**Background**

Clothing laboratories measure how well garments keep a moving wearer warm. For that they need a motorised thermal manikin: a life-size jointed figure with heated skin that walks on the spot. The buyer is an integrator, who fits each machine into one customer's climate chamber and supplies the control cabinet outside it. Setting up, adjusting and repairing on site must need only ordinary tools and spares.

**Goals**

- Wear men's clothing size 50 and shoes size 41, at a stature of 1.75 m.
- Hold 16 separate skin zones at 34 °C, with at least 300 W/m² available in each. A reading must stand for the zone's whole skin.
- Walk at up to 45 double steps a minute. Each foot travels at least 650 mm, with shorter settings, and the arms swing at least 20° each way, against the legs.
- Carry 100 N of clothing, which includes boots of 1.4 kg each and gloves of 0.5 kg each.
- Withstand a backward push of 200 N at the pelvis while being dressed.
- Take a closed shirt without cutting it. Elbows and knees bend at least 80° by hand and keep their pose while walking.

**Constraints**

- Two machines a year. This is a premium product: good measurement comes before low cost.
- Walking space 2.2 m long, 1.3 m wide and 2.2 m high. Mass at most 150 kg. The chamber floor may be uneven and cannot be drilled.
- The cabinet gives 48 V DC at 20 A through 16 switched channels, four-wire measuring inputs, a 24 V stop circuit and 230 V for the motion. The whole draws at most 1,400 W. All connections unplug.
- An emergency stop on the machine must cut motion and heating.
- Nobody is in the chamber while the figure walks; the integrator interlocks the door.

The designer's answer:

**What the figure weighs on its support**

I estimate the figure at 30 kg. With 100 N of clothing it weighs 30 × 9.81 + 100 = 394 N. The dressing push adds 200 N at hip height, 1,095 mm above the floor.

**Design decisions**

1. **The drive stays outside the body.** The alternative is a motor in each hip and shoulder. A leg of about 6.5 kg in a boot of 1.4 kg, held 36° forward, asks (6.5 × 0.40 + 1.4 × 0.90) × 9.81 × sin 36° = 22 N m. Such a motor would shed its losses inside the body whose heat we measure. So one motor turns two crankshafts behind the figure, and four rods push the wrists and shins.

2. **The figure hangs by the back of its head.** A support at the waist would pass through the shirt. The price is leverage: the push acts 670 mm below the boom and adds 134 N m.

3. **One bent pipe is mast and boom.** The weight acts 640 mm ahead of the mast, so the corner sees 394 × 0.64 + 134 = 386 N m. Pipe of 48.3 × 3.2 mm (4.80 cm³) takes it at 80 MPa, in S235. Pipe of 33.7 × 2.6 mm would reach 210 MPa and bend almost four times as far. A brace and a rear leg steady the mast. The floor frame has five levelling feet, since on an uneven floor it would otherwise need shims: one at each end of the side rails and one in the tail rail, each with 20 mm of travel. The front pair stands 161 mm ahead of the figure's axis, so the figure's weight cannot tip it. Between its feet the frame bends a little. If the rear bar took no share of the figure and of the 800 N on the base, the brace would press (394 × 1.118 + 800 × 0.27) / 0.898 = 731 N on the middle bar. Bar and side rails would then sink 1.4 + 0.7 = 2.1 mm, at 87 MPa. If the rear bar took it all, it would sink 1.2 mm, at 115 MPa.

4. **Stub and spine carry the moment on.** The 25 mm stub, S355, sees 394 × 0.161 + 134 = 197 N m where it enters the boom's bush, or 129 MPa. The spine is 30 mm square 6061-T6. At its 18 mm cross hole (1.8 cm³) it would see 83 MPa if the whole 149 N m reached it. A laminate bush separates the stub from the boom, though the bolt through both still leads some heat away.

5. **Crank lengths set the gait.** Leg cranks of 290 mm with rods of 965 mm between eyes swing the hips from 36° forward to 13° back. The soles hang 905 mm below the hips and travel 905 × (sin 35.91° + sin 12.82°) = 732 mm. Holes at 265 and 240 mm give 670 and 608 mm. Arm cranks of 215 mm swing the arms 23° each way. They sit on sleeves with set screws, so their phase can be set against the legs.

6. **One V-belt, one toothed belt.** Pulleys of 63 and 280 mm gear the motor down 4.44 times: 280 rpm gives 63 double steps a minute. I estimate peaks of 30 N m at the leg shaft and 10 N m at the arm shaft. Together they ask 40 / 4.44 = 9.0 N m of a motor rated at 10.5. The second belt is toothed, 84 to 84 teeth, because slip there would put arms and legs out of step. Each shaft stands on a shelf that a jack screw raises to tighten its belt.

7. **Hips and shoulders run free.** Each turns on two ball bearings on a hollow C45 axle. The limb's leads pass through the axle and take the swing as a twist, so no cable lies open in the gap.

8. **Elbows, knees and ankles hold by friction.** Disc springs squeeze a tongue between laminate discs. If each leg takes half the shaft's peak, its rod pulls 15 / 0.29 = 52 N, 304 mm below the knee: 16 N m. Springs nested in pairs should hold about 21 N m. The elbow sees 5 / 0.215 × 0.284 = 6.6 N m and should hold 10. Both sums take the rod square to its crank; nearer the dead centres the same torque means a harder pull. If one limb ever took the whole peak, its hinge could slip. The pull over a full turn is to be worked out before release, and more springs nested if it asks for them.

9. **The heater is the skin.** A heater inside the wall would measure the wrong place: 400 W/m² through 4.2 mm of nylon loses about 7 K. So nickel wire is wound at 2 mm pitch outside the shells, in 0.8 mm of resin. It heats and measures in turn, and its resistance gives the zone's mean temperature. The weakest zone is the hand: 48² / 121.7 Ω = 18.9 W on 0.05 m², or 379 W/m². All zones together take 751 W, 15.6 A. Each has a 60 °C cut-out.

10. **Shells are printed.** Laminated shells would need a mould for each of some twenty shapes, for two figures a year. Sintered PA12 needs none, and gives bosses, ribs and cable pockets in the same piece. Metal rings inside carry the joints and the rods' clevises, so that no rod is fastened to nylon.

11. **Two looms feed two boards.** Each board fuses eight zones; they take about 6 and 10 A. The looms run in trunking up the stand and plug in at the back of the head. Keyed couplings let each limb part come off alone. Spare lead lies folded in upper arms and thighs, so the couplings can be pulled out and plugged.

**How it is made**

- Stand: S235 channel and pipe, sawn or bent; plates cut by laser; welded and painted.
- Brackets: galvanised sheet, cut and bent.
- Shafts and axles: C45, turned and milled.
- Leg cranks and their end caps: S355, laser-cut and turned, blackened.
- Rings, hubs, spine and axle blocks: 6061-T6, turned or sawn, then drilled.
- Forks and clevises: 6061-T6, milled and anodised; tongues laser-cut and faced.
- Shells: sintered PA12, then wound, coated and lacquered.
- Bought: gear motor, plummer blocks, belts, most pulleys, bearings, rod ends, springs, connectors, trunking, levelling feet. Most are catalogue types that the integrator can replace.

**How it goes together**

1. Weld and paint the frame, the base with its mast, and the shelves.
2. Bolt base, brace and rear leg together and screw in the levelling feet; add shelves and crankshafts.
3. Fit the motor; slip each belt in under an unbolted plummer block; tighten the lower belt first, then the upper.
4. Fit trunking, looms, stop button and cranks.
5. Set cut-outs and seam contacts into the shells and wind them.
6. Build the trunk round the spine, with axles, hubs and boards; draw the leads through and close it.
7. Build the limbs from their hinges outward, set the friction, plug the leads and screw the limbs to the hubs.
8. Dress the figure in its lift, hang it, fit the boom bolt and two loom plugs, let the lift go, then fit the rods.
9. Set the arm cranks and turn one full cycle by hand.

On an uneven floor, the front pair of feet and the tail foot level the machine. The other two are then screwed down until they bear, and all five are locked with their nuts.

For a change of shirt, the rods come off and the lift takes the figure's weight; only then do the boom bolt and the two plugs come off.

**Check against the brief**

- Size 50, shoes 41: stature met, 1,940 − 190 = 1,750 mm; garment fit to be tested.
- 16 zones, 300 W/m²: met, 379 W/m² at the lowest. Holding 34 °C is to be tested.
- Reading for the whole skin: met on the wound skin, missed on the ears and hinge balls. These and the faces inside the joints are unheated. Ears and balls must be wound too, unless the buyer agrees to leave them out of the zones.
- 45 double steps: met on speed, 63. Torque with boots and gloves is to be tested.
- Foot travel: met, 732 mm, with two shorter settings. Arm swing: met, 23° each way, once the cranks are set opposed.
- Clothing and push: on the boom, pipe, stub and spine hold, at 129 MPa at most, where the weakest yields at 235; the weld and screws that join stub to spine are to be load-tested. Off the boom the push is missed until the lift can take it, which is to be tried too.
- Closed shirt: missed until a lift bears the figure while the boom bolt is out. The head mount leaves the way over the head free; to be tried with the figure in its lift. Trousers need a slit of about 170 mm behind each calf for the rod, gloves need a notch behind the wrist, and boots must end about 85 mm above the ankle axis. The buyer has yet to be asked whether the garments allow this; if not, the clevises must move.
- Elbows and knees: 90°, met; keeping the pose to be tested.
- Space: met, 1.91 m long with the feet swinging, 1.14 m wide, 1.96 m high with a cap, or 1.98 m with the feet screwed out.
- Floor: no drilling, met. Uneven floor: met up to 20 mm by the levelling feet, between which the frame sinks about 2 mm.
- Mass: met by estimate, 133 kg without the lift; to be weighed.
- Supply: 15.6 A of 20 A, met at 34 °C. Cold nickel draws more, about 0.6% per kelvin, or some 19 A at 0 °C; for a colder start the cabinet must switch the zones on in turn. The 1,400 W isn't shown: 751 + 370 = 1,121 W leaves 279 W for losses in motor and cabinet. They are to be measured; if they are higher, the heaters must be staggered while walking.
- Connections: met, all leads to the cabinet unplug.
- Ordinary tools and spares: met for motor, belts and connectors; missed for the heated skin, since a damaged shell must be printed and wound anew. Would the buyer accept ready-wound shells as spares with each machine? A full set would cost as much as a second skin.
- Emergency stop: met for the power, its two contacts open the cabinet's stop circuit, which must drop motor and heaters. There is no brake, so the limbs run down by friction. That time is to be measured; if it is too long for the integrator, the motor needs a brake.
- Cost: not costed.

Two more weak spots stay open. Belts and cranks are unguarded and rely on the door interlock; whether that also covers setting up is a question for the integrator; if it doesn't, they need guards. The arm cranks' phase hangs on set screws, whose grip must be calculated; if it falls short, the sleeves need pins.

A third is graver: dressing means lifting a 30 kg figure off its boom, and up to 394 / 9.81 = 40 kg back on. A wheeled lift must bear the figure whenever the boom bolt is out, astride the floor frame and braked, so that the 200 N push neither rolls nor tips it. Whether its legs fit into the (1.30 − 1.14) / 2 = 0.08 m on each side, and how it grips the body and still lets a shirt on, has to be tried.

The model that follows doesn't have the lift yet, and I won't release it without one. Spare shells aren't in it either, but they can wait for the buyer's answer.

design.py (build123d, millimetres) builds the pieces and their assembly, and ends with product, the parts list, where each made piece names the folder of its shop programs. Its other words: bodies: what moves as one, the first standing still; joins: how the copies of a body hold; joints: a tree, each at 0 in the pose drawn; flexible: thin and springy; stops: copies that meet at the end of a range; loops: pins that close a linkage; couples: gears, screws, belts and cables; cables: drawn only; order: each copy with the way it comes from, and how far; show: about six seconds of the product at work; prop: only held or worked on; slings: cloth or cord fast to two bodies; bends: pressed aside as the other moves; carries: the load of its use; yearly: how many are made in a year; spec: the ratings, loads, sizes and flows of such a product; drives: what moves each axis; tools: tool points with their payload. Part 1 of 5:

FILE: design.py
"""Walking thermal manikin: a jointed figure with 16 heated zones, hung by the head from a stand whose cranks swing its limbs."""

import math
from bisect import bisect
from contextlib import contextmanager
from functools import cache, partial
from itertools import accumulate

from build123d import *


# The figure faces -y, its left is +x, and its shoulder and hip axes lie at y = 0.

# ---- Floor frame and base
FRAME_H = 25
RAIL_W, RAIL_WALL, RAIL_L, RAIL_SPLAY = 50, 5, 815, 15.5
BAR_W, BAR_WALL = 60, 6
FRONT_BAR_Y, MIDDLE_BAR_Y, REAR_BAR_Y = -122, 220, 570
FRAME_REAR_Y, FRAME_REAR_HALF = REAR_BAR_Y + BAR_W / 2, 352
BASE_T, BASE_HALF, BASE_TAIL_HALF = 6, 200, 62
BASE_FRONT_Y, BASE_CORNER_Y, BASE_TAIL_Y = REAR_BAR_Y - BAR_W / 2, 1046, 1210
BASE_Z = FRAME_H + BASE_T
BASE_BOLT_PITCH, BASE_BOLT_Y = 132, 576
BASE_RAIL_L, TAIL_RAIL_L = 440, 600  # tail rail
FOOT_L, FOOT_W, FOOT_T, FOOT_BOLT_X = 120, 60, 10, 42
LEVEL_PLATE_D, LEVEL_PLATE_T, LEVEL_H = 32, 8, 60  # levelling feet, drawn screwed in until they are flush with the rails
RAIL_FEET, TAIL_FOOT_Y = (25, RAIL_L - 25), 1118  # along each side rail, and in the tail rail

# ---- Pipes: 48.3 x 3.2 to EN 10220
PIPE_D, PIPE_WALL, PIPE_BEND = 48.3, 3.2, 100
PIPE_R = PIPE_D / 2
MAST_Y, BOOM_Z, BOOM_TIP_Y = 640, 1765, 210
LEG_Y, LEG_TOP_Z, LEG_END = 1170, 1310, 30  # LEG_END: pipe left beyond its bolt
BRACE_LEAN, BRACE_END = 24, 28
LUG_L, LUG_H, LUG_T, LUG_REACH, LUG_HOLE = 112, 48, 8, 62, 10.5
LUG_X, CRUSH_D = PIPE_R + 0.15, 16  # a sleeve across each pipe takes the lug bolt's squeeze
BRACE_RUN = (MAST_Y - LUG_REACH - MIDDLE_BAR_Y) / math.sin(math.radians(BRACE_LEAN))
BRACE_TOP_Z = FRAME_H + FOOT_T + BRACE_RUN * math.cos(math.radians(BRACE_LEAN))
FIN_T, FIN_W, FIN_H, FIN_DROP, FIN_BOLT_PITCH, FIN_BOLT_Y = 8, 58, 186, 38, 58, 698
GUSSET_T, GUSSET_W, GUSSET_L, SLACKEN, TAKE_UP = 12, 44, 236, 15, 30  # each shelf slides so far down and up, to fit and tighten its belt
JACK_X, JACK_Y, JACK_L = 1, 680, 90  # the screw that raises a shelf from its fin
STOP_Z, STOP_X, STOP_PLATE = 1480, -95, (112, 76, 6)  # stop button and its plate

# ---- Cable trunking, 60 x 40
TRUNK_W, TRUNK_H, TRUNK_WALL = 60, 40, 2
LOOM_GROMMET, LEAD_GROMMET, LEAD_PORT_Y = (30, 24, 35), (9, 5, 13), 15  # hole, bore and flange
TRUNK_HALF = [(30, 0), (30, 30.5), (28.2, 30.5), (28.2, 33), (29, 33), (29, 38), (26.6, 38), (26.6, 29), (28, 29), (28, TRUNK_WALL)]
LID_HALF = [(30.6, TRUNK_H), (30.6, 31), (29.1, 31), (28.4, 32), (28.4, 33), (29.1, 33), (29.1, 38)]
BOOM_TRUNK_Y, LEG_TRUNK_Z = 183, 184
CLIP_W, CLIP_T, CLIP_X, CLIP_HOLE = 9, 0.7, 16.5, 12
ANGLE_L, ANGLE_W, ANGLE_T, ANGLE_HOLE_X, ANGLE_HOLES = 58, 56, 2, 19, (16, 44)
PANEL_X, PANEL_Y, PANEL_W, PANEL_H, PANEL_FOOT, PANEL_T, PANEL_PITCH, PANEL_LOW = -122, 985, 76, 80, 36, 3, 34, 27
SOCKET_D, SOCKET_BACK = 22, 34
EARTH_AT, BOND_AT, TAG_T, SERRATED_T = (-160, 1064), (-80, 1120), 0.8, 0.7  # studs of the earth wire and the skeleton's bonding lead, left bare of paint

# ---- Drive
MOTOR_X, MOTOR_Y, MOTOR_SHAFT_Z, MOTOR_SHAFT_D = 23, 790, 198, 20
MOTOR_D, MOTOR_AXIS_Z, MOTOR_FRONT, MOTOR_REAR = 180, 160, 42, 300
MOTOR_BOLT_X, MOTOR_BOLT_Y, MOTOR_SPACER, MOTOR_PAD = 81, (77, 285), 8, 19
SHAFT_D, JOURNAL_D, JOURNAL_PLAY = 25, 20, 0.04  # journals h9, for adapter sleeves H 205
BLOCK_W, BLOCK_H, BLOCK_BOLTS, BLOCK_FOOT = 67, 40, 130, 19  # plummer block SN 505
BLOCK_HOLE, BLOCK_SLOT, BLOCK_SLOT_Y = 13.5, 50, 70
LEG_SHAFT_Y, LEG_SHAFT_Z, LEG_BLOCK_X = 865, 586, 76
TOOTH_PITCH, PULLEY_TEETH, BELT_TEETH, BELT_W = 5, 84, 276, 9  # HTD 5M, which keeps the arms in step with the legs
PITCH_R, ARM_BELT_C = PULLEY_TEETH * TOOTH_PITCH / math.tau, (BELT_TEETH - PULLEY_TEETH) * TOOTH_PITCH / 2
ARM_SHAFT_Y, ARM_BLOCK_X = 835, 146
ARM_SHAFT_Z = LEG_SHAFT_Z + math.sqrt(ARM_BELT_C**2 - (LEG_SHAFT_Y - ARM_SHAFT_Y) ** 2)
SHELF_T, SHELF_FRONT_Y, WINDOW_FRONT_Y = 12, 668, 718
LOWER_SHELF = dict(half=104, rear=1068, window_half=52, window_rear=1025, shaft_y=LEG_SHAFT_Y, block_x=LEG_BLOCK_X, top=LEG_SHAFT_Z - BLOCK_H)
UPPER_SHELF = dict(half=184, rear=942, window_half=62, window_rear=916, shaft_y=ARM_SHAFT_Y, block_x=ARM_BLOCK_X, top=ARM_SHAFT_Z - BLOCK_H)
MOTOR_PULLEY_D, SPOKED_PULLEY_D = 63, 280  # datum diameters, grooves SPZ to ISO 4183
RIM_W, GROOVE_W, GROOVE_ABOVE, GROOVE_BELOW, GROOVE_ANGLE = 16, 8.5, 2, 9, 38
PULLEY_HUB_D, PULLEY_HUB_L, SHORT_HUB_L, FLANGE_D = 48, 20, 10, 143
MOTOR_BELT_X, ARM_BELT_X = -28, -8
KEY_W, KEY_H, KEY_SINK = 8, 7, 4  # DIN 6885
LEG_KEY_L, LEG_KEY_X, ARM_KEY_L, ARM_KEY_X = 50, -10, 25, -3
CRANK_W, CRANK_T, CRANK_HEAD, CRANK_STEP = 24, 8, 36, 25  # CRANK_STEP: holes for shorter strides
LEG_CRANK_R, LEG_CRANK_X, LEG_CRANK_ANGLE, LEG_FLATS = 290, 118, 23, 15
ARM_CRANK_R, ARM_CRANK_X, ARM_CRANK_ANGLE = 215, 218, 22
SLEEVE_D, SLEEVE_L, SLEEVE_SCREWS = 32, 35, (10, 22)
END_CAP_D, END_CAP_T = 26, 5.5
END_CAP_GAP = 0.8  # over the shaft's end, so that the cap clamps a crank of the thinnest rolled plate too
PIN_D, PIN_THREAD, PINS = 30, 16, {"arm": (12, 8), "leg": (8, 18)}  # lengths of boss and neck
BALL_W, ROD_END_L, ROD_IN = 12, 36, 13  # rod end M8 to ISO 12240-4
PIN_REACH = {limb: CRANK_T + boss + neck + BALL_W / 2 for limb, (boss, neck) in PINS.items()}
ROD_D, ROD_THREAD = 10, 22
ARM_LINK, LEG_LINK = 790, 965  # eye to eye
CLEVIS_W, CLEVIS_H, CLEVIS_FLOOR, CLEVIS_BASE, CLEVIS_PIN = 24, 20, 10, 17, 31  # its foot stands in a slot of the ring under the skin
COUNTER_Y, COUNTER_GAP = 1000, 3  # stride counter

# ---- Skeleton
CROWN_Z, NECK_Z, SHOULDER_Z, WAIST_Z, HIP_Z = 1940, 1687, 1600, 1310, 1095
SPLIT_Y = 9
SPINE_W, SPINE_Y, SPINE_BOTTOM, SPINE_TOP = 30, 22, HIP_Z - 36, BOOM_Z + 35
SPINE_REAR_Y = SPINE_Y + SPINE_W
BACK_SCREWS_Z, PELVIS_SCREWS_Z = (1345, 1545), (1170, 1270)
AXLE_D, AXLE_BORE, AXLE_PLAY, AXLE_PORT = 30, 14, 0.1, 13
DOG_D, DOG_L, DOG_SEAT, PORT_SLEEVE_L = 4, 3, 2.5, 18
AXLE_BLOCK, AXLE_BOLT_Z, AXLE_SCREW_X = (44, 2 * SPINE_Y, 70), 25, 14
STUB_D, TENON_D, BUSH_D, BOOM_SOCKET_OUT, BOOM_SOCKET_IN, BOOM_BOLT_Y = 25, 18, 32, 45, 45, 188
HEAD_PLATE_T, HEAD_BOLT_Z, PILOT_L = 10, 24, 8
FITTED_D, BOOM_FLATS, BOOM_FLAT_L = 11, 41, 22  # fitted bolt M10 to DIN 609
INLET_X, INLET_Y, INLET_PLATE_T, INLET_HOLE, LOOM_PLUG_L = 25, 75, 3, 30, 61  # the looms plug into the back of the head
LOOM_D, LOOM_CLIP_Y, LOOM_CLIP_Z, LOOM_CLIP_T, LOOM_CLIP_SCREW = 11, 14, 1714, 1.2, 13.5
BOARD, BOARD_HOLES, STANDOFF_H, BOARDS_Z = (72, 116, 1.6), (20, 70), 8, (1500, 1376)
BOARD_CORNER, PLUG_X, PLUGS_Y, POWER_PLUG_Y = 3, 30, (33, 11, -11, -33), -48
BEARING_W, HUB_L, HUB_LIP, HUB_SPACER = 12, 44, 3, 12
HUB_GRIP, RING_PLAY = 0.02, 0.02  # bearing seats N7 in the hub that swings, and g6 on the axle that stands
SHOULDER = dict(d=20, seat=42, ring=27, hub=58, x=171, step=26, groove=19, recess=44.5, screw_r=52, screws=(0, 180))  # bearing 6004
HIP = dict(d=25, seat=47, ring=32, hub=64, x=85, step=AXLE_D, groove=23.9, recess=49.5, screw_r=54.5, screws=(-25, 25))  # bearing 6005

# ---- Limbs
ARM_X, UPPER_ARM_L, FOREARM_L, ARMPIT_X = 242, 262, 270, 168
LEG_X, THIGH_L, SHIN_L, SOLE, CROTCH_X, HIP_R, HIP_SEAM = 112, 430, 400, 75, 34, 88, 110  # under the clothes
HUB_RIBS = 3  # they tie the hub's seat to the skin of the hip cap
TOES_UP = 14
WALL, GAP, SEAT_PLAY, WIDE_SEAT_PLAY = 5, 2, 0.4, 0.6

# ---- Friction hinges and joint rings
TONGUE_PLATE, PACK_PLAY, DISC_T, DISC_LEAD_IN, CHEEK_T, HINGE_W = 12, 0.2, 2, 0.8, 6, 34
TONGUE_T = TONGUE_PLATE - PACK_PLAY  # faced, so that it slides into the fork with its discs on it
FORK_T, FORK_L, FORK_SLOT, FORK_CORNER = TONGUE_PLATE + 2 * DISC_T + 2 * CHEEK_T, 74, 48, 6.5
PIVOT_D, PIVOT_SLEEVE, STOP_PIN_D, STOP_PIN_R, STOP_PIN_ANGLE = 10, 25, 6, 23, 25
PIN_TIGHT, PIN_FREE = 5.98, 6.1  # the stop pin is tight in one cheek only, so the cheeks can close on the discs
LEAD_Y, LEAD_HOLE, LEAD_EXIT, RING_SCREWS_Y = 10.5, 7, 19, (-10, 0)
RING_H, RING_FLOOR, RING_WALL, RING_LAP, RING_SCREW_Z = 26, 6, 7, 8, 19
SMALL_RING_D, KNEE_RING_D, THIGH_RING_D, NECK_RING_D = 44, 76, 130, 112
CAP_L = FORK_L + RING_LAP
SHIN_RING_D, SHIN_RING_H, SHIN_SCREW_Z, SHIN_FLAT = 58, 36, 22, 26  # FLAT: the floor of the slot for the clevis
WRIST_BORE, WRIST_FLAT, WRIST_CLEVIS_Z, CLEVIS_PLAY = 18, 19, -14, 0.1
WRIST_RING, THIGH_RING, NECK_RING = (-28, 46), (-22, 22), (-16, 18)  # ends, from the seam
WRIST_SCREWS, THIGH_SCREWS, NECK_SCREWS = (-11, 37), (-12, 12), (-8, 10)
LONG_TONGUE = dict(shank=53, head=31, swing=(0, 90))
ANKLE_TONGUE = dict(shank=35, head=26.5, swing=(-20, 20))
ELBOW = dict(LONG_TONGUE, ball=39, ring=SMALL_RING_D, sleeve=PIVOT_SLEEVE, nested=1, clear=(46, 1))  # clear: the skin's cut before and behind the axis
KNEE = dict(LONG_TONGUE, ball=50, ring=KNEE_RING_D, sleeve=PIVOT_SLEEVE, nested=2, clear=(46, 1))
ANKLE = dict(ANKLE_TONGUE, ball=32, ring=SMALL_RING_D, sleeve=0, nested=1, clear=(12, 12))
SPRING_T, SPRING_H = 1.1, 1.21  # disc spring DIN 2093 A 20, pressed from 1.55 with 1520 N, of which 140 close the cheeks: elbows and ankles hold 10 N m, knees with two nested 21

# ---- Skin. Rows: z, x from, x to, y of the front, y of the back, fullness (2 is an ellipse), narrowing toward the front
HEAD = [(1687, -61, 61, -54, 72, 2, 0), (1700, -60, 60, -54, 71, 2, 0), (1709, -60, 60, -58, 70, 2, 0.05), (1714, -61, 61, -70, 70, 2, 0.2),
        (1720, -62, 62, -81, 70, 2.1, 0.3), (1731, -64, 64, -85, 70, 2.2, 0.3), (1746, -68, 68, -85, 72, 2.3, 0.28), (1762, -71, 71, -85, 77, 2.3, 0.22),
        (1780, -74, 74, -84, 87, 2.4, 0.16), (1800, -76, 76, -83, 98, 2.4, 0.1), (1822, -77, 77, -82, 107, 2.4, 0.08), (1845, -78, 78, -83, 111, 2.4, 0.08),
        (1868, -77, 77, -81, 110, 2.3, 0.08), (1892, -71, 71, -73, 102, 2.2, 0.06), (1912, -59, 59, -58, 86, 2.1, 0.04), (1927, -43, 43, -38, 66, 2, 0),
        (1936, -25, 25, -16, 44, 2, 0), (CROWN_Z, -7, 7, 6, 22, 2, 0)]
TRUNK = [(992, -16, 16, -14, 24, 2, 0), (998, -60, 60, -42, 56, 2.2, 0), (1015, -120, 120, -70, 92, 2.4, 0), (1045, -160, 160, -88, 118, 2.5, 0),
         (1085, -176, 176, -98, 130, 2.6, 0), (1130, -178, 178, -104, 128, 2.6, 0), (1185, -170, 170, -108, 114, 2.6, 0), (1245, -156, 156, -109, 100, 2.5, 0),
         (WAIST_Z, -149, 149, -110, 96, 2.5, 0), (1380, -154, 154, -115, 103, 2.5, 0), (1450, -161, 161, -120, 113, 2.6, 0), (1510, -168, 168, -119, 119, 2.7, 0),
         (1560, -181, 181, -110, 119, 2.7, 0), (1600, -194, 194, -96, 112, 2.6, 0), (1628, -192, 192, -81, 101, 2.4, 0), (1648, -166, 166, -68, 90, 2.2, 0),
         (1663, -118, 118, -60, 81, 2.1, 0), (1676, -76, 76, -56, 75, 2, 0), (NECK_Z, -61, 61, -54, 72, 2, 0)]  # under the clothes
UPPER_ARM = [(-268, -44, 44, -44, 44, 2, 0), (-235, -45, 43, -45, 45, 2, 0), (-195, -53, 39, -49, 48, 2.1, 0), (-150, -62, 33, -53, 52, 2.2, 0),
             (-100, -69, 26, -55, 54, 2.2, 0), (-50, -86, 17, -57, 57, 2.3, 0), (0, -100, 3, -56, 56, 2.4, 0), (24, -106, -9, -50, 50, 2.3, 0),
             (40, -106, -25, -39, 39, 2.2, 0), (49, -102, -43, -25, 25, 2.1, 0), (53, -88, -62, -10, 10, 2, 0)]
FOREARM = [(-FOREARM_L, -28, 28, -33, 33, 2.1, 0), (-240, -29, 29, -34, 34, 2.1, 0), (-200, -32, 32, -37, 37, 2.1, 0), (-150, -36, 36, -40, 40, 2.1, 0),
           (-CAP_L, -40, 40, -42, 42, 2, 0), (-40, -43, 43, -44, 44, 2, 0), (6, -44, 44, -44, 44, 2, 0)]
PALM = [(-112, 12, 22, -22, 26, 2.4, 0), (-107, 4, 29, -35, 39, 2.8, 0), (-96, -3, 33, -41, 45, 3, 0), (-72, -15, 34, -42, 46, 2.8, 0),
        (-46, -25, 31, -39, 40, 2.4, 0), (-22, -27, 28, -33, 34, 2.1, 0), (0, -28, 28, -33, 33, 2.1, 0)]
FINGERS = [[(4, -14, -34, 15), (-11, -35, -66, 16), (-21, -48, -100, 12.5), (-25, -53, -122, 11.5), (-27, -55, -134, 9.5)],  # x, y, z and radius at each knuckle
           [(17, -25, -82, 11), (19, -28, -106, 11), (12, -32, -142, 10), (-5, -38, -164, 9), (-20, -43, -177, 7.5)],
           [(18, -6, -84, 11), (20, -6, -109, 10.5), (12, -6, -147, 10), (-9, -6, -169, 9), (-28, -6, -180, 7.5)],
           [(17, 13, -83, 10.5), (18, 15, -107, 10), (8, 18, -143, 9.5), (-12, 20, -164, 8.5), (-31, 22, -174, 7)],
           [(14, 30, -78, 10), (13, 35, -101, 9), (2, 39, -131, 8.5), (-15, 41, -148, 7.5), (-32, 41, -159, 6.5)]]
THIGH = [(-436, -55, 55, -55, 55, 2, 0), (-390, -57, 57, -60, 58, 2.1, 0), (-330, -62, 62, -68, 66, 2.1, 0), (-250, -69, 69, -79, 76, 2.2, 0),
         (-170, -73, 73, -85, 84, 2.2, 0), (-HIP_SEAM, -75, 75, -87, 87, 2.3, 0), (-50, -84, 75, -HIP_R, HIP_R, 2.4, 0), (0, -94, 73, -HIP_R, HIP_R, 2.6, 0),
         (30, -98, 70, -82, 82, 2.7, 0), (56, -100, 65, -67, 67, 2.8, 0), (74, -100, 57, -46, 46, 2.8, 0), (84, -98, 46, -25, 25, 2.8, 0), (HIP_R, -92, 26, -7, 7, 2.6, 0)]
SHIN = [(-406, -36, 36, -37, 37, 2, 0), (-360, -35, 35, -37, 37, 2, 0), (CAP_L - SHIN_L, -35, 35, -37, 38, 2, 0), (-275, -39, 39, -40, 43, 2, 0.05),
        (-210, -49, 49, -45, 57, 2.1, 0.12), (-140, -57, 57, -50, 68, 2.1, 0.15), (-CAP_L, -55, 55, -52, 62, 2.1, 0.1), (-45, -54, 54, -55, 57, 2, 0.03), (6, -55, 55, -55, 55, 2, 0)]
FOOT = [(-194, -20, -4, 61, 68, 2.2, 0), (-189, -33, 13, 55, 72, 2.5, 0), (-174, -42, 32, 51, 74, 2.8, 0.05), (-142, -48, 45, 45, SOLE, 3, 0.1),  # rows from toe to heel; y is the depth under the ankle
        (-106, -45, 47, 33, SOLE, 2.9, 0.2), (-72, -40, 44, 17, SOLE, 2.8, 0.25), (-40, -39, 41, 0, SOLE, 2.9, 0.15), (0, -39, 39, -12, SOLE, 3.2, 0.03),
        (28, -36, 36, -6, SOLE, 3, 0.05), (46, -30, 30, 10, SOLE, 2.7, 0.15), (57, -20, 20, 30, 72, 2.3, 0.1), (62, -7, 7, 47, 62, 2, 0)]
EAR = [(-34, -2, 2, -9, -3, 2, 0), (-30, -4, 4, -13, 2, 2.4, 0), (-18, -9, 5, -15, 9, 2.8, 0), (0, -12, 6, -16, 16, 3, 0), (16, -10, 6, -16, 18, 3, 0),
       (27, -5, 5, -11, 14, 2.6, 0), (32, -2, 3, -3, 7, 2, 0)]
EAR_AT, EAR_TURN = (78, 31, 1794), (-10, 7, -16)

# Swellings and hollows, the same left and right: x, y, z, their spread in x, y and z, and height
FACE = [(0, -83, 1818, 7, 30, 14, 4), (0, -84, 1801, 8, 30, 13, 11), (0, -84, 1786, 10, 30, 9, 19), (14, -82, 1781, 6.5, 30, 6.5, 9),  # nose
        (27, -76, 1838, 24, 30, 7, 4), (30, -74, 1820, 17, 30, 10, -9), (32, -74, 1819, 12, 30, 5, 6.5),  # brow, eye socket, eye
        (49, -58, 1796, 17, 30, 14, 4), (48, -50, 1762, 14, 25, 16, -2.5),  # cheek bone, cheek
        (0, -85, 1764, 24, 30, 12, 2.5), (0, -85, 1759, 19, 30, 4, 4.5), (0, -85, 1754, 25, 30, 2.2, -3), (0, -85, 1749, 16, 30, 4, 5),  # lips
        (0, -85, 1740, 18, 30, 4, -2), (0, -85, 1727, 18, 30, 9, 4), (56, -12, 1738, 16, 30, 11, 4), (66, -40, 1845, 14, 20, 18, -2)]  # chin, jaw, temple
MUSCLES = [(72, -110, 1510, 58, 60, 48, 9), (0, 110, 1450, 22, 60, 150, -6), (82, 105, 1540, 45, 50, 60, 5), (0, 125, 1070, 20, 60, 70, -9)]

# Heated zones. Nickel wire is wound over the outside of every shell and cap, fingers and heels too, and bedded in heat-conducting resin, which is lacquered.
# The same wire heats and measures in turn, so that its resistance gives the mean temperature of the zone's whole skin.
# Faces inside the joints give off no heat and are left bare: armpits, hip hollows, the flats and crowns that face them, and the balls of the hinges.
HIP_CROWN_H, HIP_CROWN_X, HIP_CROWN_LEAN = 44, 45, 25  # the hip cap is bare from this height, inside this x, leaning back
COAT, WIRE_PITCH, NICKEL = 0.8, 2, 0.086  # the winding is the outer part of the wall; ohm mm2 / m at 34 C
ZONES = {"head": (HEAD, 1866, 90), "chest": (TRUNK, 1400, -90), "back": (TRUNK, 1450, 90), "pelvis": (TRUNK, 1270, -90), "upper arm": (UPPER_ARM, -110, 90),  # rows, height and side of the cut-out
         "forearm": (FOREARM, -135, 90), "hand": (PALM, -62, 0), "thigh": (THIGH, -175, 90), "shin": (SHIN, -140, 90), "foot": (FOOT, -58, 90)}
WIRES = {"head": (0.13, 1, 0.4), "chest": (0.175, 2, 0.28), "back": (0.16, 2, 0.25), "pelvis": (0.175, 2, 0.28), "upper arm": (0.085, 1, 0.28),  # m2 with its caps, wires side by side, their diameter
         "forearm": (0.06, 1, 0.19), "hand": (0.05, 1, 0.15), "thigh": (0.21, 3, 0.22), "shin": (0.11, 2, 0.18), "foot": (0.05, 1, 0.16)}
HEATER_OHMS = {zone: round(NICKEL * 1000 * area / WIRE_PITCH / (math.pi / 4 * (wires * d) ** 2), 1) for zone, (area, wires, d) in WIRES.items()}  # about 400 W/m2 at 48 V
CUT_OUT, CUT_OUT_POCKET, PAD, PAD_FLOOR, BED = (8, 20, 4), (9, 28), (14, 34), 2.5, 1  # BED: resin between a part and the winding over it
ZONE_LEAD_Y, ZONE_LEAD_HOLE = 11.5, 3.6
LINK, LINK_NOTCH, LINK_PIN, LINK_PITCH = (5, 4, 2.5), (5.6, 8.6), 0.5, 2.54  # a plug and socket that lead a winding across a seam
FACE_LINK_X, COUPLING_D, COUPLING_L = 58, 7, 26

X, Y, Z = Vector(1, 0, 0), Vector(0, 1, 0), Vector(0, 0, 1)
UP = (Align.CENTER, Align.CENTER, Align.MIN)
DOWN = (Align.CENTER, Align.CENTER, Align.MAX)
PITCH = {3: 0.5, 4: 0.7, 5: 0.8, 6: 1, 8: 1.25, 10: 1.5, 12: 1.75}  # ISO 261 coarse
TAP_DRILL = {3: 2.5, 4: 3.3, 5: 4.2, 6: 5, 8: 6.8, 10: 8.5, 12: 10.2}


# ======================================================================== Features


def sin(degrees):
    return math.sin(math.radians(degrees))


def cos(degrees):
    return math.cos(math.radians(degrees))


def tan(degrees):
    return math.tan(math.radians(degrees))


def facing(at, z, x=None):
    """A place at a point, with its z axis along z."""
    return Plane(origin=at, z_dir=z, x_dir=x).location


def handed(v, side):
    """A point or direction of the left side (1), or its mirror image on the right (-1)."""
    x, y, z = v
    return Vector(side * x, y, z)


def rod(start, along, d, length, mode=Mode.ADD):
    with Locations(facing(start, along)):
        Cylinder(d / 2, length, align=UP, mode=mode)


def block(xs, ys, zs, mode=Mode.ADD):
    spans = [sorted(s) for s in (xs, ys, zs)]
    with Locations([tuple(low for low, high in spans)]):
        Box(*(high - low for low, high in spans), align=Align.MIN, mode=mode)


def prism(corners, x0, x1, mode=Mode.ADD):
    """An outline in y and z, drawn out from x0 to x1."""
    extrude(Face(Wire.make_polygon([(x0, y, z) for y, z in corners])), x1 - x0, dir=X, mode=mode)


def hole(at, along, d, depth, **finish):
    return dict(at=tuple(at), along=tuple(along), d=d, depth=depth, **finish)


def tapped(at, along, size, length, through=False):
    """A tapped hole; tap and drill run on past the thread that is needed."""
    thread = length + 2 * PITCH[size] * through
    return hole(at, along, TAP_DRILL[size], thread + 2 * PITCH[size] + 0.3 * TAP_DRILL[size], tap=size, tap_depth=thread)


def drill(holes):
    """Drilled holes with their 118 degree point, tapped, reamed or countersunk."""
    for h in holes:
        r, point = h.get("ream", h["d"]) / 2, h["d"] / 2 / tan(59)
        side = [(h["tap"] / 2, 0), (h["tap"] / 2, h["tap_depth"]), (r, h["tap_depth"])] if "tap" in h else [(r, 0)]
        if "countersink" in h:
            side = [(h["countersink"] / 2, 0), (r, h["countersink"] / 2 - r)]
        section = Face(Wire.make_polygon([(u, 0, w) for u, w in [(0, -1), (side[0][0], -1), *side, (r, h["depth"] - point), (0, h["depth"])]]))
        add(facing(h["at"], h["along"]) * Solid.revolve(section, 360, Axis.Z), mode=Mode.SUBTRACT)


def stepped(*steps, edge=0.5, start=0):
    """A turned outline (d, z) from steps of (d, z at its end), with a chamfer on each outer corner. Bores take a negative edge."""
    line, z0 = [], start
    for k, (d, z1) in enumerate(steps):
        first = k == 0 or (steps[k - 1][0] - d) * edge < 0
        last = k == len(steps) - 1 or (steps[k + 1][0] - d) * edge < 0
        line += [(d - 2 * edge, z0), (d, z0 + abs(edge))] if first else [(d, z0)]
        line += [(d, z1 - abs(edge)), (d - 2 * edge, z1)] if last else [(d, z1)]
        z0 = z1
    return line


def turn(outside, inside=None, mode=Mode.ADD):
    """Revolves an outline (d, z), and the outline of its bore, about z."""
    inside = inside or [(0, outside[0][1]), (0, outside[-1][1])]
    revolve(Face(Wire.make_polygon([(d / 2, 0, z) for d, z in [*outside, *inside[::-1]]])), Axis.Z, mode=mode)


def groove(d0, d1, z, width):
    turn([(max(d0, d1), z), (max(d0, d1), z + width)], [(min(d0, d1), z), (min(d0, d1), z + width)], Mode.SUBTRACT)


# ======================================================================== Sculpting


def level(rows, z):
    """The row at z, on curves that pass through the given rows and never overshoot them."""
    z = min(max(z, rows[0][0]), rows[-1][0])
    k = min(bisect([r[0] for r in rows], z) - 1, len(rows) - 2)
    a, b = rows[k], rows[k + 1]
    h, t = b[0] - a[0], (z - a[0]) / (b[0] - a[0])

    def slope(i, c):
        rates = [(rows[j + 1][c] - rows[j][c]) / (rows[j + 1][0] - rows[j][0]) for j in (i - 1, i) if 0 <= j < len(rows) - 1]
        p, q = rates[0], rates[-1]
        return 2 * p * q / (p + q) if p * q > 0 else 0

    return [(1 + 2 * t) * (1 - t) ** 2 * a[c] + t * (1 - t) ** 2 * h * slope(k, c) + t * t * (3 - 2 * t) * b[c] + t * t * (t - 1) * h * slope(k + 1, c) for c in range(1, 7)]


def inset(rows, z, wall):
    """The row at z, a wall's thickness inside the skin."""
    if not wall:
        return level(rows, z)
    near = [(level(rows, z + wall * sin(a)), wall * cos(a)) for a in range(-90, 91, 15)]
    return [(min if c % 2 else max)(row[c] + (-w if c % 2 else w) for row, w in near) for c in range(4)] + level(rows, z)[4:]


def spot(row, z, angle, relief=()):
    """The point of a row's outline at an angle from +x."""
    x0, x1, y0, y1, n, narrow = row
    r = (abs(cos(angle)) ** n + abs(sin(angle)) ** n) ** (-1 / n)
    out = Vector((x1 - x0) / 2 * r * cos(angle) * (1 - narrow * min(r * sin(angle), 0) ** 2), (y1 - y0) / 2 * r * sin(angle), 0)
    p = Vector((x0 + x1) / 2, (y0 + y1) / 2, z) + out
    rise = sum(h * math.exp(-(((p.X - side) / sx) ** 2) - ((p.Y - y) / sy) ** 2 - ((z - at) / sz) ** 2) for x, y, at, sx, sy, sz, h in relief for side in {x, -x})
    return p + out.normalized() * rise


def skin(rows, z0, z1, wall=0, relief=(), step=14, points=24, crowd=0, seam=45):
    """A smooth solid through the rows from z0 to z1, or the room inside its wall. crowd draws the points of each section toward the front."""
    fine = [(z, inset(rows, z, wall)) for z in (z0 + (z1 - z0) * k / 300 for k in range(301))]
    run = [0, *accumulate(math.hypot(b[0] - a[0], max(abs(v - u) for u, v in zip(a[1][:4], b[1][:4]))) for a, b in zip(fine, fine[1:]))]
    count, sections = max(round(run[-1] / step), 5), []
    seam = points * seam // 360
    for k in range(count + 1):
        i = min(bisect(run, run[-1] * k / count) - 1, 299)
        z = fine[i][0] + (fine[i + 1][0] - fine[i][0]) * (run[-1] * k / count - run[i]) / (run[i + 1] - run[i])
        row, arcs = inset(rows, z, wall), []
        at = lambda j: spot(row, z, 360 * j / points - crowd * cos(360 * j / points), relief)
        for j0, j1 in ((seam, points // 2 - seam), (points // 2 - seam, points + seam)):  # the back, and round the front
            ways = [(at(j + 0.05) - at(j - 0.05)) * 10 for j in (j0, j1)]
            arcs.append(Edge.make_spline([at(j) for j in range(j0, j1 + 1)], ways, parameters=list(range(j1 - j0 + 1)), scale=False))
        sections.append(Wire(arcs))
    return Solid.make_loft(sections)


def finger(knuckles):
    """A loft through circles along the knuckles, with a round tip."""
    path = Edge.make_spline([k[:3] for k in knuckles])
    rows = [(path.param_at_point(k[:3]) * path.length, k[3], 0, 0, 0, 0, 0) for k in knuckles]
    rings = [(path @ (k / 14), path % (k / 14), level(rows, path.length * k / 14)[0]) for k in range(15)]
    end, way, r = rings[-1]
    rings += [(end + way * r * sin(a), way, r * cos(a)) for a in (25, 45, 62, 78)]
    return Solid.make_loft([Wire.make_circle(r, Plane(origin=p, x_dir=way.cross(Y), z_dir=way)) for p, way, r in rings])


def radial(angle):
    return Vector(cos(angle), sin(angle), 0)


def shell_screws(rows, z, angles, ring_d, y=0, bite=5.5):
    """The countersunk M5 screws through a shell into a ring: top of the head, way out and length."""
    screws = []
    for a in angles:
        reach = min((spot(level(rows, h), h, a) - Vector(0, y, h)).dot(radial(a)) for h in (z - 6, z, z + 6)) - 0.6
        reach = min(reach, ring_d / 2 + 24)
        length = next(n for n in (12, 16, 20, 25, 30) if n > reach - ring_d / 2 + bite)
        screws.append((Vector(0, y, z) + radial(a) * reach, radial(a), length))
    return screws


def countersink(screws):
    for at, out, length in screws:
        section = Face(Wire.make_polygon([(r, 0, z) for r, z in [(0, -length), (2.75, -length), (2.75, -3), (5.75, 0), (5.75, 90), (0, 90)]]))
        add(facing(at + out * 0.15, out) * Solid.revolve(section, 360, Axis.Z), mode=Mode.SUBTRACT)


def under_winding(rows, z, angle, high, span=0, side=1):
    """The floor of a pocket for a part that lies under the winding. Its z axis points out; its y axis follows the skin over the span, or else the rows' axis."""

    def at(a, h):
        return handed(spot(inset(rows, h, COAT), h, a, MUSCLES if rows is TRUNK else ()), side)

    across = (at(angle + 1, z) - at(angle - 1, z)) * side
    along = at(angle, z + span / 2) - at(angle, z - span / 2) if span else Z
    return facing(at(angle, z), across.cross(along), across) * Pos(0, 0, -BED - high)


def pad_place(zone, side=1):
    """The seat of a zone's cut-out."""
    return under_winding(*ZONES[zone], CUT_OUT[2], CUT_OUT[1], side)


def pocket(at, size):
    with Locations(at):
        Box(*size, 12, align=UP, mode=Mode.SUBTRACT)


def pad(zone):
    """Keeps out of a room the floor of the cut-out's pocket."""
    pocket(pad_place(zone) * Pos(0, 0, -PAD_FLOOR), PAD)


def cut_out_pocket(zone):
    """The pocket into which the cut-out is set from outside, with a hole for the zone's lead."""
    pocket(pad_place(zone), CUT_OUT_POCKET)
    with Locations(pad_place(zone) * Pos(0, ZONE_LEAD_Y, 0)):
        Cylinder(ZONE_LEAD_HOLE / 2, 2 * PAD_FLOOR, align=DOWN, mode=Mode.SUBTRACT)


def winding(form, cuts, zone=None, links=()):
    """Wire and resin: all that lies between a shell's form and the skin, down to the cut-out and the links."""
    with BuildPart() as under:
        add(form(COAT))
        if zone:
            pocket(pad_place(zone) * Pos(0, 0, CUT_OUT[2]), CUT_OUT_POCKET)
        for at in links:
            pocket(at * Pos(0, 0, LINK[2]), LINK_NOTCH)
    with BuildPart() as layer:
        add(form(0))
        add(under.part, mode=Mode.SUBTRACT)
        cuts()
    return layer.part


# ======================================================================== Shells, and their windings. A form is the solid that lies so deep under the skin; cuts pass through shell and winding

AT_ELBOW, AT_KNEE = Pos(0, 0, -UPPER_ARM_L), Pos(0, 0, -THIGH_L)
KNEE_WAY, ANKLE_WAY = Rot(0, 0, 180), Rot(0, 180, 0)  # a hinge is drawn with its tongue up, and bends toward -y
FOOT_ROWS = Plane(origin=(0, 0, 0), x_dir=X, z_dir=Y).location
FRONT_BACK, SIDES = (-90, 90), (0, 180)
HUB_MIDDLE = HUB_LIP + BEARING_W + HUB_SPACER / 2
TRUNK_SCREWS = [(side * x, z) for x, z in ((126, 1345), (142, 1535)) for side in (1, -1)]
FACE_SCREWS = [(side * x, z) for x, z in ((44, 1730), (28, 1915)) for side in (1, -1)]
BOSS_D, BOSS_FLOOR = 20, 8
LOOM_Z = BOOM_Z + PIPE_R + TRUNK_H / 2
LINKS = {  # each on its seam, with its y axis toward the cap or the face
    "face": facing((FACE_LINK_X, SPLIT_Y, FACE_SCREWS[0][1]), X, Z),
    "elbow": under_winding(FOREARM, -CAP_L, 45, LINK[2]),
    "hip": under_winding(THIGH, -HIP_SEAM, 90, LINK[2]),
    "knee": under_winding(SHIN, -CAP_L, 45, LINK[2]),
    "ankle": under_winding(SHIN, CAP_L - SHIN_L, 45, LINK[2]) * Rot(0, 0, 180),
}
JOINT_CAPS = {  # hinge, rows and ends of the skirt, and how those rows lie on the hinge
    "elbow": (ELBOW, FOREARM, (-CAP_L, FOREARM[-1][0]), Location()),
    "knee": (KNEE, SHIN, (-CAP_L, SHIN[-1][0]), KNEE_WAY),
    "ankle": (ANKLE, SHIN, (SHIN[0][0], CAP_L - SHIN_L), ANKLE_WAY * Pos(0, 0, SHIN_L)),
}


def hub_screws(size, limb_x):
    """The screws that hold a limb on its hub; their angles are taken from the front."""
    ways = [Vector(0, -cos(a), sin(a)) for a in size["screws"]]
    return [(X * (size["x"] + HUB_MIDDLE - limb_x) + out * size["screw_r"], out, 30) for out in ways]


SCREWS = {
    "head": shell_screws(HEAD, NECK_Z + NECK_SCREWS[1], FRONT_BACK[1:], NECK_RING_D, SPLIT_Y),
    "chest": shell_screws(TRUNK, NECK_Z + NECK_SCREWS[0], FRONT_BACK[:1], NECK_RING_D, SPLIT_Y),
    "back": shell_screws(TRUNK, NECK_Z + NECK_SCREWS[0], FRONT_BACK[1:], NECK_RING_D, SPLIT_Y),
    "shoulder": hub_screws(SHOULDER, ARM_X),
    "upper arm": shell_screws(UPPER_ARM, ELBOW["shank"] + RING_SCREW_Z - UPPER_ARM_L, SIDES, SMALL_RING_D),
    "forearm top": shell_screws(FOREARM, -FORK_L - RING_SCREW_Z, FRONT_BACK, SMALL_RING_D),
    "forearm end": shell_screws(FOREARM, WRIST_SCREWS[1] - FOREARM_L, FRONT_BACK, SMALL_RING_D),
    "hand": shell_screws(PALM, WRIST_SCREWS[0], FRONT_BACK[:1], SMALL_RING_D),
    "hip": hub_screws(HIP, LEG_X),
    "hip cap": shell_screws(THIGH, THIGH_SCREWS[1] - HIP_SEAM, FRONT_BACK, THIGH_RING_D),
    "thigh top": shell_screws(THIGH, THIGH_SCREWS[0] - HIP_SEAM, FRONT_BACK, THIGH_RING_D),
    "thigh end": shell_screws(THIGH, KNEE["shank"] + RING_SCREW_Z - THIGH_L, SIDES, KNEE_RING_D),
    "shin top": shell_screws(SHIN, -FORK_L - RING_SCREW_Z, FRONT_BACK, KNEE_RING_D),
    "shin end": shell_screws(SHIN, FORK_L + SHIN_SCREW_Z - SHIN_L, FRONT_BACK[:1] + SIDES, SHIN_RING_D, bite=8),
    "foot": [(radial(a) * 35.5 - Z * (ANKLE["shank"] + RING_SCREW_Z), radial(a), 20) for a in SIDES],
}
WRIST_CLEVIS = facing((0, WRIST_FLAT, WRIST_CLEVIS_Z), Y, X)  # z points backward
SHIN_CLEVIS = facing((0, SHIN_FLAT, FORK_L + SHIN_SCREW_Z - SHIN_L), Y, X)


def ring_seat(d, z0, z1, y=0):
    """A bore for a ring from its mouth at z0 to the shoulder at z1, with a lead-in."""
    way = math.copysign(1, z1 - z0)
    r = (d + (WIDE_SEAT_PLAY if d > 100 else SEAT_PLAY)) / 2
    section = [(0, z0 - way), (r + 0.8, z0 - way), (r + 0.8, z0), (r, z0 + 0.8 * way), (r, z1), (0, z1)]
    add(Pos(0, y, 0) * Solid.revolve(Face(Wire.make_polygon([(u, 0, z) for u, z in section])), 360, Axis.Z), mode=Mode.SUBTRACT)


def wedge(hinge, way):
    """All that lies below (way 1) or above (way -1) the cut at which a shell ends beside a hinge."""
    front, back = hinge["clear"]
    corners = [(-90, way * 90 * tan(front)), (0, 0), (90, way * 90 * tan(back)), (90, -way * 30), (-90, -way * 30)]
    return Solid.extrude(Face(Wire.make_polygon([(-90, y, z) for y, z in corners])), X * 180)


def socket(hinge, at):
    """The end of a shell that holds a hinge's tongue: a cup for the ball, and a seat for the ring."""
    add(at * wedge(hinge, 1), mode=Mode.SUBTRACT)
    with Locations(at):
        Cylinder(16, 200, rotation=(0, 90, 0), mode=Mode.SUBTRACT)
        Cylinder((hinge["ring"] + SEAT_PLAY) / 2, hinge["shank"] + RING_H, align=UP, rotation=(0, 0, 45), mode=Mode.SUBTRACT)
        Cylinder(hinge["ring"] / 2 - RING_WALL, hinge["shank"] + RING_H + 9, align=UP, mode=Mode.SUBTRACT)
        Sphere(hinge["ball"] + 0.8, rotation=(0, 90, 0), mode=Mode.SUBTRACT)


@cache
def cap_form(name, depth):
    """The skirt that reaches from the ball over a hinge to the seam."""
    hinge, rows, ends, lie = JOINT_CAPS[name]
    with BuildPart() as form:
        add(lie * skin(rows, *ends, depth))
        add(wedge(hinge, -1), mode=Mode.SUBTRACT)
    return form.part


def cap_cuts(hinge):
    """Ways for the tongue, its discs and the pivot bolt."""
    low = -HINGE_W / 2 - 1 if hinge["swing"][1] > 45 else 0
    half, pack = TONGUE_PLATE / 2 + 0.6, FORK_T / 2 - CHEEK_T + SEAT_PLAY
    prism([(-60, low), (0, low), (0, 0), (hinge["head"] + 1, 0), (hinge["head"] + 1, 60), (-60, 60)] if low else [(-60, 0), (60, 0), (60, 60), (-60, 60)], -half, half, Mode.SUBTRACT)
    block((-pack, pack), (-HINGE_W / 2 - 0.5, HINGE_W / 2 + 0.5), (0, 60), Mode.SUBTRACT)
    rod((-70, 0, 0), X, 20.6, 140, Mode.SUBTRACT)
    for side in (1, -1):
        rod((side * (FORK_T / 2 + hinge["sleeve"]), 0, 0), X * side, 29, 40, Mode.SUBTRACT)


def joint_cap(name):
    hinge, *_, lie = JOINT_CAPS[name]
    with BuildPart() as cap:
        add(cap_form(name, COAT))
        Sphere(hinge["ball"], rotation=(0, 90, 0))
        Sphere(hinge["ball"] - 4, rotation=(0, 90, 0), mode=Mode.SUBTRACT)
        Box(FORK_T + SEAT_PLAY, HINGE_W + SEAT_PLAY, FORK_L, align=DOWN, mode=Mode.SUBTRACT)
        ring_seat(hinge["ring"], -CAP_L, -FORK_L)
        cap_cuts(hinge)
        pocket(lie * LINKS[name], LINK_NOTCH)
    return cap.part


@cache
def cap_winding(name):
    hinge, *_, lie = JOINT_CAPS[name]
    return winding(partial(cap_form, name), partial(cap_cuts, hinge), links=[lie * LINKS[name]])


def clevis_window(at):
    with Locations(at * Pos(0, 0, -2)):
        Box(CLEVIS_W + 2 * SEAT_PLAY, CLEVIS_H + 2 * SEAT_PLAY, 30, align=UP, mode=Mode.SUBTRACT)


def hub_seat(size, limb_x, face_x):
    """The bore for a bearing hub, open toward the trunk, with a shoulder and a way on for the leads."""
    end = size["x"] + HUB_L - limb_x
    rod((end, 0, 0), -X, size["hub"] + SEAT_PLAY, 120, Mode.SUBTRACT)
    rod((end, 0, 0), X, size["seat"], 6, Mode.SUBTRACT)
    with Locations(facing((face_x - limb_x, 0, 0), X)):
        Cone(size["hub"] / 2 + 1.2, size["hub"] / 2, 1.2, align=UP, mode=Mode.SUBTRACT)
    countersink(hub_screws(size, limb_x))


def seam_bosses(screws):
    """Keeps out of a room the bosses on which its front and back half are screwed together."""
    for x, z in screws:
        block((x - math.copysign(BOSS_D / 2, x), math.copysign(200, x)), (SPLIT_Y - 14, SPLIT_Y + 12), (z - BOSS_D / 2, z + BOSS_D / 2), Mode.SUBTRACT)


def insert_holes(screws):
    for x, z in screws:
        rod((x, SPLIT_Y, z), -Y, 6, 11, Mode.SUBTRACT)  # heat-set insert M5


def seam_screw_holes(screws):
    for x, z in screws:
        rod((x, SPLIT_Y, z), Y, 5.5, 20, Mode.SUBTRACT)
        rod((x, SPLIT_Y + BOSS_FLOOR, z), Y, 11, 120, Mode.SUBTRACT)


def keep_half(side):
    """Keeps the front (-1) or the back (1) of the head or the trunk."""
    block((-250, 250), (SPLIT_Y, -side * 200), (WAIST_Z - 10, CROWN_Z + 10), Mode.SUBTRACT)


@cache
def head_form(depth):
    return skin(HEAD, NECK_Z, CROWN_Z - depth, depth, FACE, step=3.2, points=64, crowd=32, seam=60)


@cache
def head_shell():
    with BuildPart() as room:
        add(skin(HEAD, NECK_Z + NECK_RING[1] + 3, CROWN_Z - WALL - 2, WALL, [b for b in FACE if b[6] < -5], step=8, points=32))
        seam_bosses(FACE_SCREWS)
        pad("head")
    with BuildPart() as head:
        add(head_form(COAT))
        add(room.part, mode=Mode.SUBTRACT)
        ring_seat(NECK_RING_D, NECK_Z, NECK_Z + NECK_RING[1], SPLIT_Y)
        rod((0, SPLIT_Y, NECK_Z), Z, NECK_RING_D - 2 * RING_WALL, NECK_RING[1] + 6, Mode.SUBTRACT)
        pocket(LINKS["face"], LINK_NOTCH)
    return head.part


@cache
def make_face_shell():
    with BuildPart() as face:
        add(head_shell())
        keep_half(-1)
        insert_holes(FACE_SCREWS)
    return face.part


@cache
def make_face_winding():
    return winding(head_form, partial(keep_half, -1), links=[LINKS["face"]])


@cache
def ears():
    with BuildPart() as ear:
        add(skin(EAR, EAR[0][0], EAR[-1][0], step=4, points=16))
        add(Pos(8, 1, 3) * skin([(z * 0.72, x0 * 0.5, x1 * 0.5, y0 * 0.68, y1 * 0.68, 2, 0) for z, x0, x1, y0, y1, n, _ in EAR], EAR[0][0] * 0.72, EAR[-1][0] * 0.72, step=4, points=16), mode=Mode.SUBTRACT)
    left = Location(EAR_AT, EAR_TURN) * ear.part
    return [left, left.mirror(Plane.YZ)]


def skull_cuts():
    keep_half(1)
    rod((0, 40, BOOM_Z), Y, STUB_D + 1, 100, Mode.SUBTRACT)
    for side in (1, -1):
        rod((side * INLET_X, 40, LOOM_Z), Y, INLET_HOLE, 100, Mode.SUBTRACT)
    seam_screw_holes(FACE_SCREWS)
    countersink(SCREWS["head"])


@cache
def make_skull_shell():
    with BuildPart() as skull:
        add(head_shell())
        add(ears())
        skull_cuts()
        cut_out_pocket("head")
    return skull.part


@cache
def make_skull_winding():
    with BuildPart() as layer:
        add(winding(head_form, skull_cuts, "head", [LINKS["face"]]))
        add(ears(), mode=Mode.SUBTRACT)  # the wire runs round the ears
    return layer.part


def spine_bosses(heights):
    """Keeps out of a room the bosses that reach from the back wall to the spine."""
    for z in heights:
        rod((0, SPINE_REAR_Y, z), Y, BOSS_D + 4, 120, Mode.SUBTRACT)


def spine_screw_holes(heights):
    for z in heights:
        rod((0, SPINE_REAR_Y, z), Y, 6.6, 120, Mode.SUBTRACT)
        rod((0, SPINE_REAR_Y + BOSS_FLOOR, z), Y, 13, 120, Mode.SUBTRACT)


def armpits(depth):
    for side in (1, -1):
        block((side * (ARMPIT_X - depth), side * 250), (-200, 200), (WAIST_Z, NECK_Z), Mode.SUBTRACT)


@cache
def trunk_form(depth):
    return skin(TRUNK, WAIST_Z, NECK_Z, depth, MUSCLES, step=11, points=40)


def trunk_cuts(side):
    armpits(0)
    keep_half(side)
    with BuildSketch(Plane.YZ) as slot:
        with Locations((SPLIT_Y / 2, SHOULDER_Z)):
            SlotCenterToCenter(SPLIT_Y, AXLE_D + 2)
    extrude(slot.sketch, 200, both=True, mode=Mode.SUBTRACT)
    countersink(SCREWS["back" if side > 0 else "chest"])
    if side > 0:
        seam_screw_holes(TRUNK_SCREWS)
        spine_screw_holes(BACK_SCREWS_Z)


@cache
def chest_and_back():
    with BuildPart() as room:
        add(skin(TRUNK, WAIST_Z - 1, NECK_Z + NECK_RING[0] - 3, WALL, MUSCLES, points=40))
        armpits(WALL)
        seam_bosses(TRUNK_SCREWS)
        spine_bosses(BACK_SCREWS_Z)
        pad("chest")
        pad("back")
    with BuildPart() as trunk:
        add(trunk_form(COAT))
        add(room.part, mode=Mode.SUBTRACT)
        ring_seat(NECK_RING_D, NECK_Z, NECK_Z + NECK_RING[0], SPLIT_Y)
        rod((0, SPLIT_Y, NECK_Z), -Z, NECK_RING_D - 2 * RING_WALL, 6 - NECK_RING[0], Mode.SUBTRACT)
    return trunk.part

@cache
def make_chest_shell():
    with BuildPart() as chest:
        add(chest_and_back())
        trunk_cuts(-1)
        insert_holes(TRUNK_SCREWS)
        cut_out_pocket("chest")
    return chest.part


@cache
def make_chest_winding():
    return winding(trunk_form, partial(trunk_cuts, -1), "chest")


@cache
def make_back_shell():
    with BuildPart() as back:
        add(chest_and_back())
        trunk_cuts(1)
        cut_out_pocket("back")
    return back.part


@cache
def make_back_winding():
    return winding(trunk_form, partial(trunk_cuts, 1), "back")


def hip_hollows(wall):
    """Room for each thigh to swing from 90 degrees forward to 27 backward."""
    r = HIP_R + 4 + wall
    touch = (r * cos(27), r * sin(27))
    with BuildSketch(Plane.YZ.offset(CROTCH_X - wall)) as swing:
        with Locations((0, HIP_Z)):
            with BuildLine():
                Polyline((0, r + HIP_Z), (-200, r + HIP_Z), (-200, HIP_Z - 200), (touch[0] + 250 * sin(27), HIP_Z - 200), (touch[0] + 250 * sin(27), HIP_Z + touch[1] - 250 * cos(27)), (touch[0], HIP_Z + touch[1]))
                RadiusArc((touch[0], HIP_Z + touch[1]), (0, HIP_Z + r), -r)
        make_face()
    left = Solid.extrude(swing.sketch.face(), X * 200)
    add([left, left.mirror(Plane.YZ)], mode=Mode.SUBTRACT)


@cache
def pelvis_form(depth):
    return skin(TRUNK, TRUNK[0][0] + depth, WAIST_Z, depth, MUSCLES, points=40)


def pelvis_cuts():
    hip_hollows(0)
    rod((-60, 0, HIP_Z), X, AXLE_D + 2, 120, Mode.SUBTRACT)
    spine_screw_holes(PELVIS_SCREWS_Z)


@cache
def make_pelvis_shell():
    with BuildPart() as room:
        add(skin(TRUNK, TRUNK[0][0] + WALL + 1, WAIST_Z + 1, WALL, MUSCLES, points=40))
        hip_hollows(WALL)
        spine_bosses(PELVIS_SCREWS_Z)
        pad("pelvis")
    with BuildPart() as pelvis:
        add(pelvis_form(COAT))
        add(room.part, mode=Mode.SUBTRACT)
        pelvis_cuts()
        cut_out_pocket("pelvis")
    return pelvis.part


@cache
def make_pelvis_winding():
    return winding(pelvis_form, pelvis_cuts, "pelvis")


ARM_FACE, HIP_FACE = ARMPIT_X + GAP - ARM_X, CROTCH_X + GAP - LEG_X  # the flats that face the trunk


@cache
def upper_arm_form(depth):
    return skin(UPPER_ARM, UPPER_ARM[0][0], UPPER_ARM[-1][0] - depth, depth, step=11)


def upper_arm_cuts():
    block((-150, ARM_FACE), (-80, 80), (-300, 80), Mode.SUBTRACT)
    hub_seat(SHOULDER, ARM_X, ARMPIT_X + GAP)
    socket(ELBOW, AT_ELBOW)
    countersink(SCREWS["upper arm"])


@cache
def make_left_upper_arm():
    with BuildPart() as room:
        add(skin(UPPER_ARM, ELBOW["shank"] + RING_H + 4 - UPPER_ARM_L, 30, WALL))
        block((-150, ARM_FACE + WALL), (-80, 80), (-300, 80), Mode.SUBTRACT)
        block((-150, SHOULDER["x"] + HUB_L + 3 - ARM_X), (-80, 80), (-36, 80), Mode.SUBTRACT)
        pad("upper arm")
    with BuildPart() as arm:
        add(upper_arm_form(COAT))
        add(room.part, mode=Mode.SUBTRACT)
        upper_arm_cuts()
        cut_out_pocket("upper arm")
    return arm.part


@cache
def make_left_upper_arm_winding():
    return winding(upper_arm_form, upper_arm_cuts, "upper arm")


@cache
def make_elbow_cap():
    return joint_cap("elbow")


@cache
def forearm_form(depth):
    return skin(FOREARM, -FOREARM_L, -CAP_L, depth)


def forearm_cuts():
    countersink(SCREWS["forearm top"] + SCREWS["forearm end"])


@cache
def make_forearm_shell():
    top, end = -FORK_L - RING_H, WRIST_RING[1] - FOREARM_L
    with BuildPart() as room:
        add(skin(FOREARM, end + 4, top - 4, WALL))
        pad("forearm")
    with BuildPart() as forearm:
        add(forearm_form(COAT))
        add(room.part, mode=Mode.SUBTRACT)
        ring_seat(SMALL_RING_D, -CAP_L, top)
        ring_seat(SMALL_RING_D, -FOREARM_L, end)
        for z, way in ((top, -Z), (end, Z)):
            rod((0, 0, z), way, SMALL_RING_D - 2 * RING_WALL, 6, Mode.SUBTRACT)
        forearm_cuts()
        cut_out_pocket("forearm")
        pocket(LINKS["elbow"], LINK_NOTCH)
    return forearm.part


@cache
def make_forearm_winding():
    return winding(forearm_form, forearm_cuts, "forearm", [LINKS["elbow"]])


@cache
def hand_form(depth):
    with BuildPart() as form:
        add(skin(PALM, PALM[0][0] + depth, 0, depth, step=7))
        for knuckles in FINGERS:
            add(finger([(x, y, z, r - depth) for x, y, z, r in knuckles]))
    return form.part


def hand_cuts():
    countersink(SCREWS["hand"])
    clevis_window(WRIST_CLEVIS)


@cache
def make_left_hand():
    with BuildPart() as room:
        add(skin(PALM, -92, WRIST_RING[0] - 4, WALL, step=9))
        pad("hand")
    with BuildPart() as hand:
        add(hand_form(COAT))
        add(room.part, mode=Mode.SUBTRACT)
        ring_seat(SMALL_RING_D, 0, WRIST_RING[0])
        rod((0, 0, WRIST_RING[0]), -Z, SMALL_RING_D - 2 * RING_WALL, 6, Mode.SUBTRACT)
        hand_cuts()
        cut_out_pocket("hand")
    return hand.part


@cache
def make_left_hand_winding():
    return winding(hand_form, hand_cuts, "hand")


@cache
def hip_form(depth):
    return skin(THIGH, -HIP_SEAM, HIP_R - depth, depth, step=11)


def hip_crown(mode):
    """The part of a hip cap that turns under the pelvis."""
    with Locations(Rot(-HIP_CROWN_LEAN, 0, 0)):
        block((-150, HIP_CROWN_X), (-120, 120), (HIP_CROWN_H, 120), mode)


def hip_cuts():
    block((-150, HIP_FACE), (-120, 120), (-200, 120), Mode.SUBTRACT)
    hub_seat(HIP, LEG_X, CROTCH_X + GAP)
    countersink(SCREWS["hip cap"])


@cache
def make_left_hip_cap():
    top, end = THIGH_RING[1] - HIP_SEAM, HIP["x"] + HUB_L + 3 - LEG_X
    with BuildPart() as room:
        add(skin(THIGH, top + 4, HIP_R - WALL - 3, WALL))
        block((-150, HIP_FACE + WALL), (-120, 120), (-200, 120), Mode.SUBTRACT)
        rod((end, 0, 0), -X, HIP["hub"] + 2 * WALL + 2, 120, Mode.SUBTRACT)
        for at, out, length in SCREWS["hip"]:
            rod(at - out * length, out, BOSS_D, 100, Mode.SUBTRACT)  # bosses for the hub's screws
        with Locations([Rot(360 * k / HUB_RIBS, 0, 0) for k in range(HUB_RIBS)]):
            block((-150, end), (-WALL / 2, WALL / 2), (0, 150), Mode.SUBTRACT)
    with BuildPart() as crown:
        add(hip_form(0))
        hip_crown(Mode.INTERSECT)
    with BuildPart() as cap:
        add([hip_form(COAT), crown.part])
        add(room.part, mode=Mode.SUBTRACT)
        ring_seat(THIGH_RING_D, -HIP_SEAM, top)
        rod((0, 0, top), Z, THIGH_RING_D - 2 * RING_WALL, 6, Mode.SUBTRACT)
        hip_cuts()
        pocket(LINKS["hip"], LINK_NOTCH)
    return cap.part


@cache
def make_left_hip_cap_winding():
    with BuildPart() as layer:
        add(winding(hip_form, hip_cuts, links=[LINKS["hip"]]))
        hip_crown(Mode.SUBTRACT)
    return layer.part


@cache
def thigh_form(depth):
    return skin(THIGH, THIGH[0][0], -HIP_SEAM, depth)


def thigh_cuts():
    socket(KNEE, AT_KNEE * KNEE_WAY)
    countersink(SCREWS["thigh top"] + SCREWS["thigh end"])


@cache
def make_thigh_shell():
    top = THIGH_RING[0] - HIP_SEAM
    with BuildPart() as room:
        add(skin(THIGH, KNEE["shank"] + RING_H + 4 - THIGH_L, top - 4, WALL))
        pad("thigh")
    with BuildPart() as thigh:
        add(thigh_form(COAT))
        add(room.part, mode=Mode.SUBTRACT)
        ring_seat(THIGH_RING_D, -HIP_SEAM, top)
        rod((0, 0, top), -Z, THIGH_RING_D - 2 * RING_WALL, 6, Mode.SUBTRACT)
        thigh_cuts()
        cut_out_pocket("thigh")
        pocket(LINKS["hip"], LINK_NOTCH)
    return thigh.part


@cache
def make_thigh_winding():
    return winding(thigh_form, thigh_cuts, "thigh", [LINKS["hip"]])


@cache
def make_knee_cap():
    return joint_cap("knee")


@cache
def shin_form(depth):
    return skin(SHIN, CAP_L - SHIN_L, -CAP_L, depth)


def shin_cuts():
    countersink(SCREWS["shin top"] + SCREWS["shin end"])
    clevis_window(SHIN_CLEVIS)


@cache
def make_shin_shell():
    top, end = -FORK_L - RING_H, FORK_L + SHIN_RING_H - SHIN_L
    with BuildPart() as room:
        add(skin(SHIN, end + 4, top - 4, WALL))
        pad("shin")
    with BuildPart() as shin:
        add(shin_form(COAT))
        add(room.part, mode=Mode.SUBTRACT)
        ring_seat(KNEE_RING_D, -CAP_L, top)
        ring_seat(SHIN_RING_D, CAP_L - SHIN_L, end)
        rod((0, 0, top), -Z, KNEE_RING_D - 2 * RING_WALL, 6, Mode.SUBTRACT)
        rod((0, 0, end), Z, SHIN_RING_D - 2 * RING_WALL, 6, Mode.SUBTRACT)
        shin_cuts()
        cut_out_pocket("shin")
        for name in ("knee", "ankle"):
            pocket(LINKS[name], LINK_NOTCH)
    return shin.part


@cache
def make_shin_winding():
    return winding(shin_form, shin_cuts, "shin", [LINKS["knee"], LINKS["ankle"]])


@cache
def make_ankle_cap():
    return joint_cap("ankle")
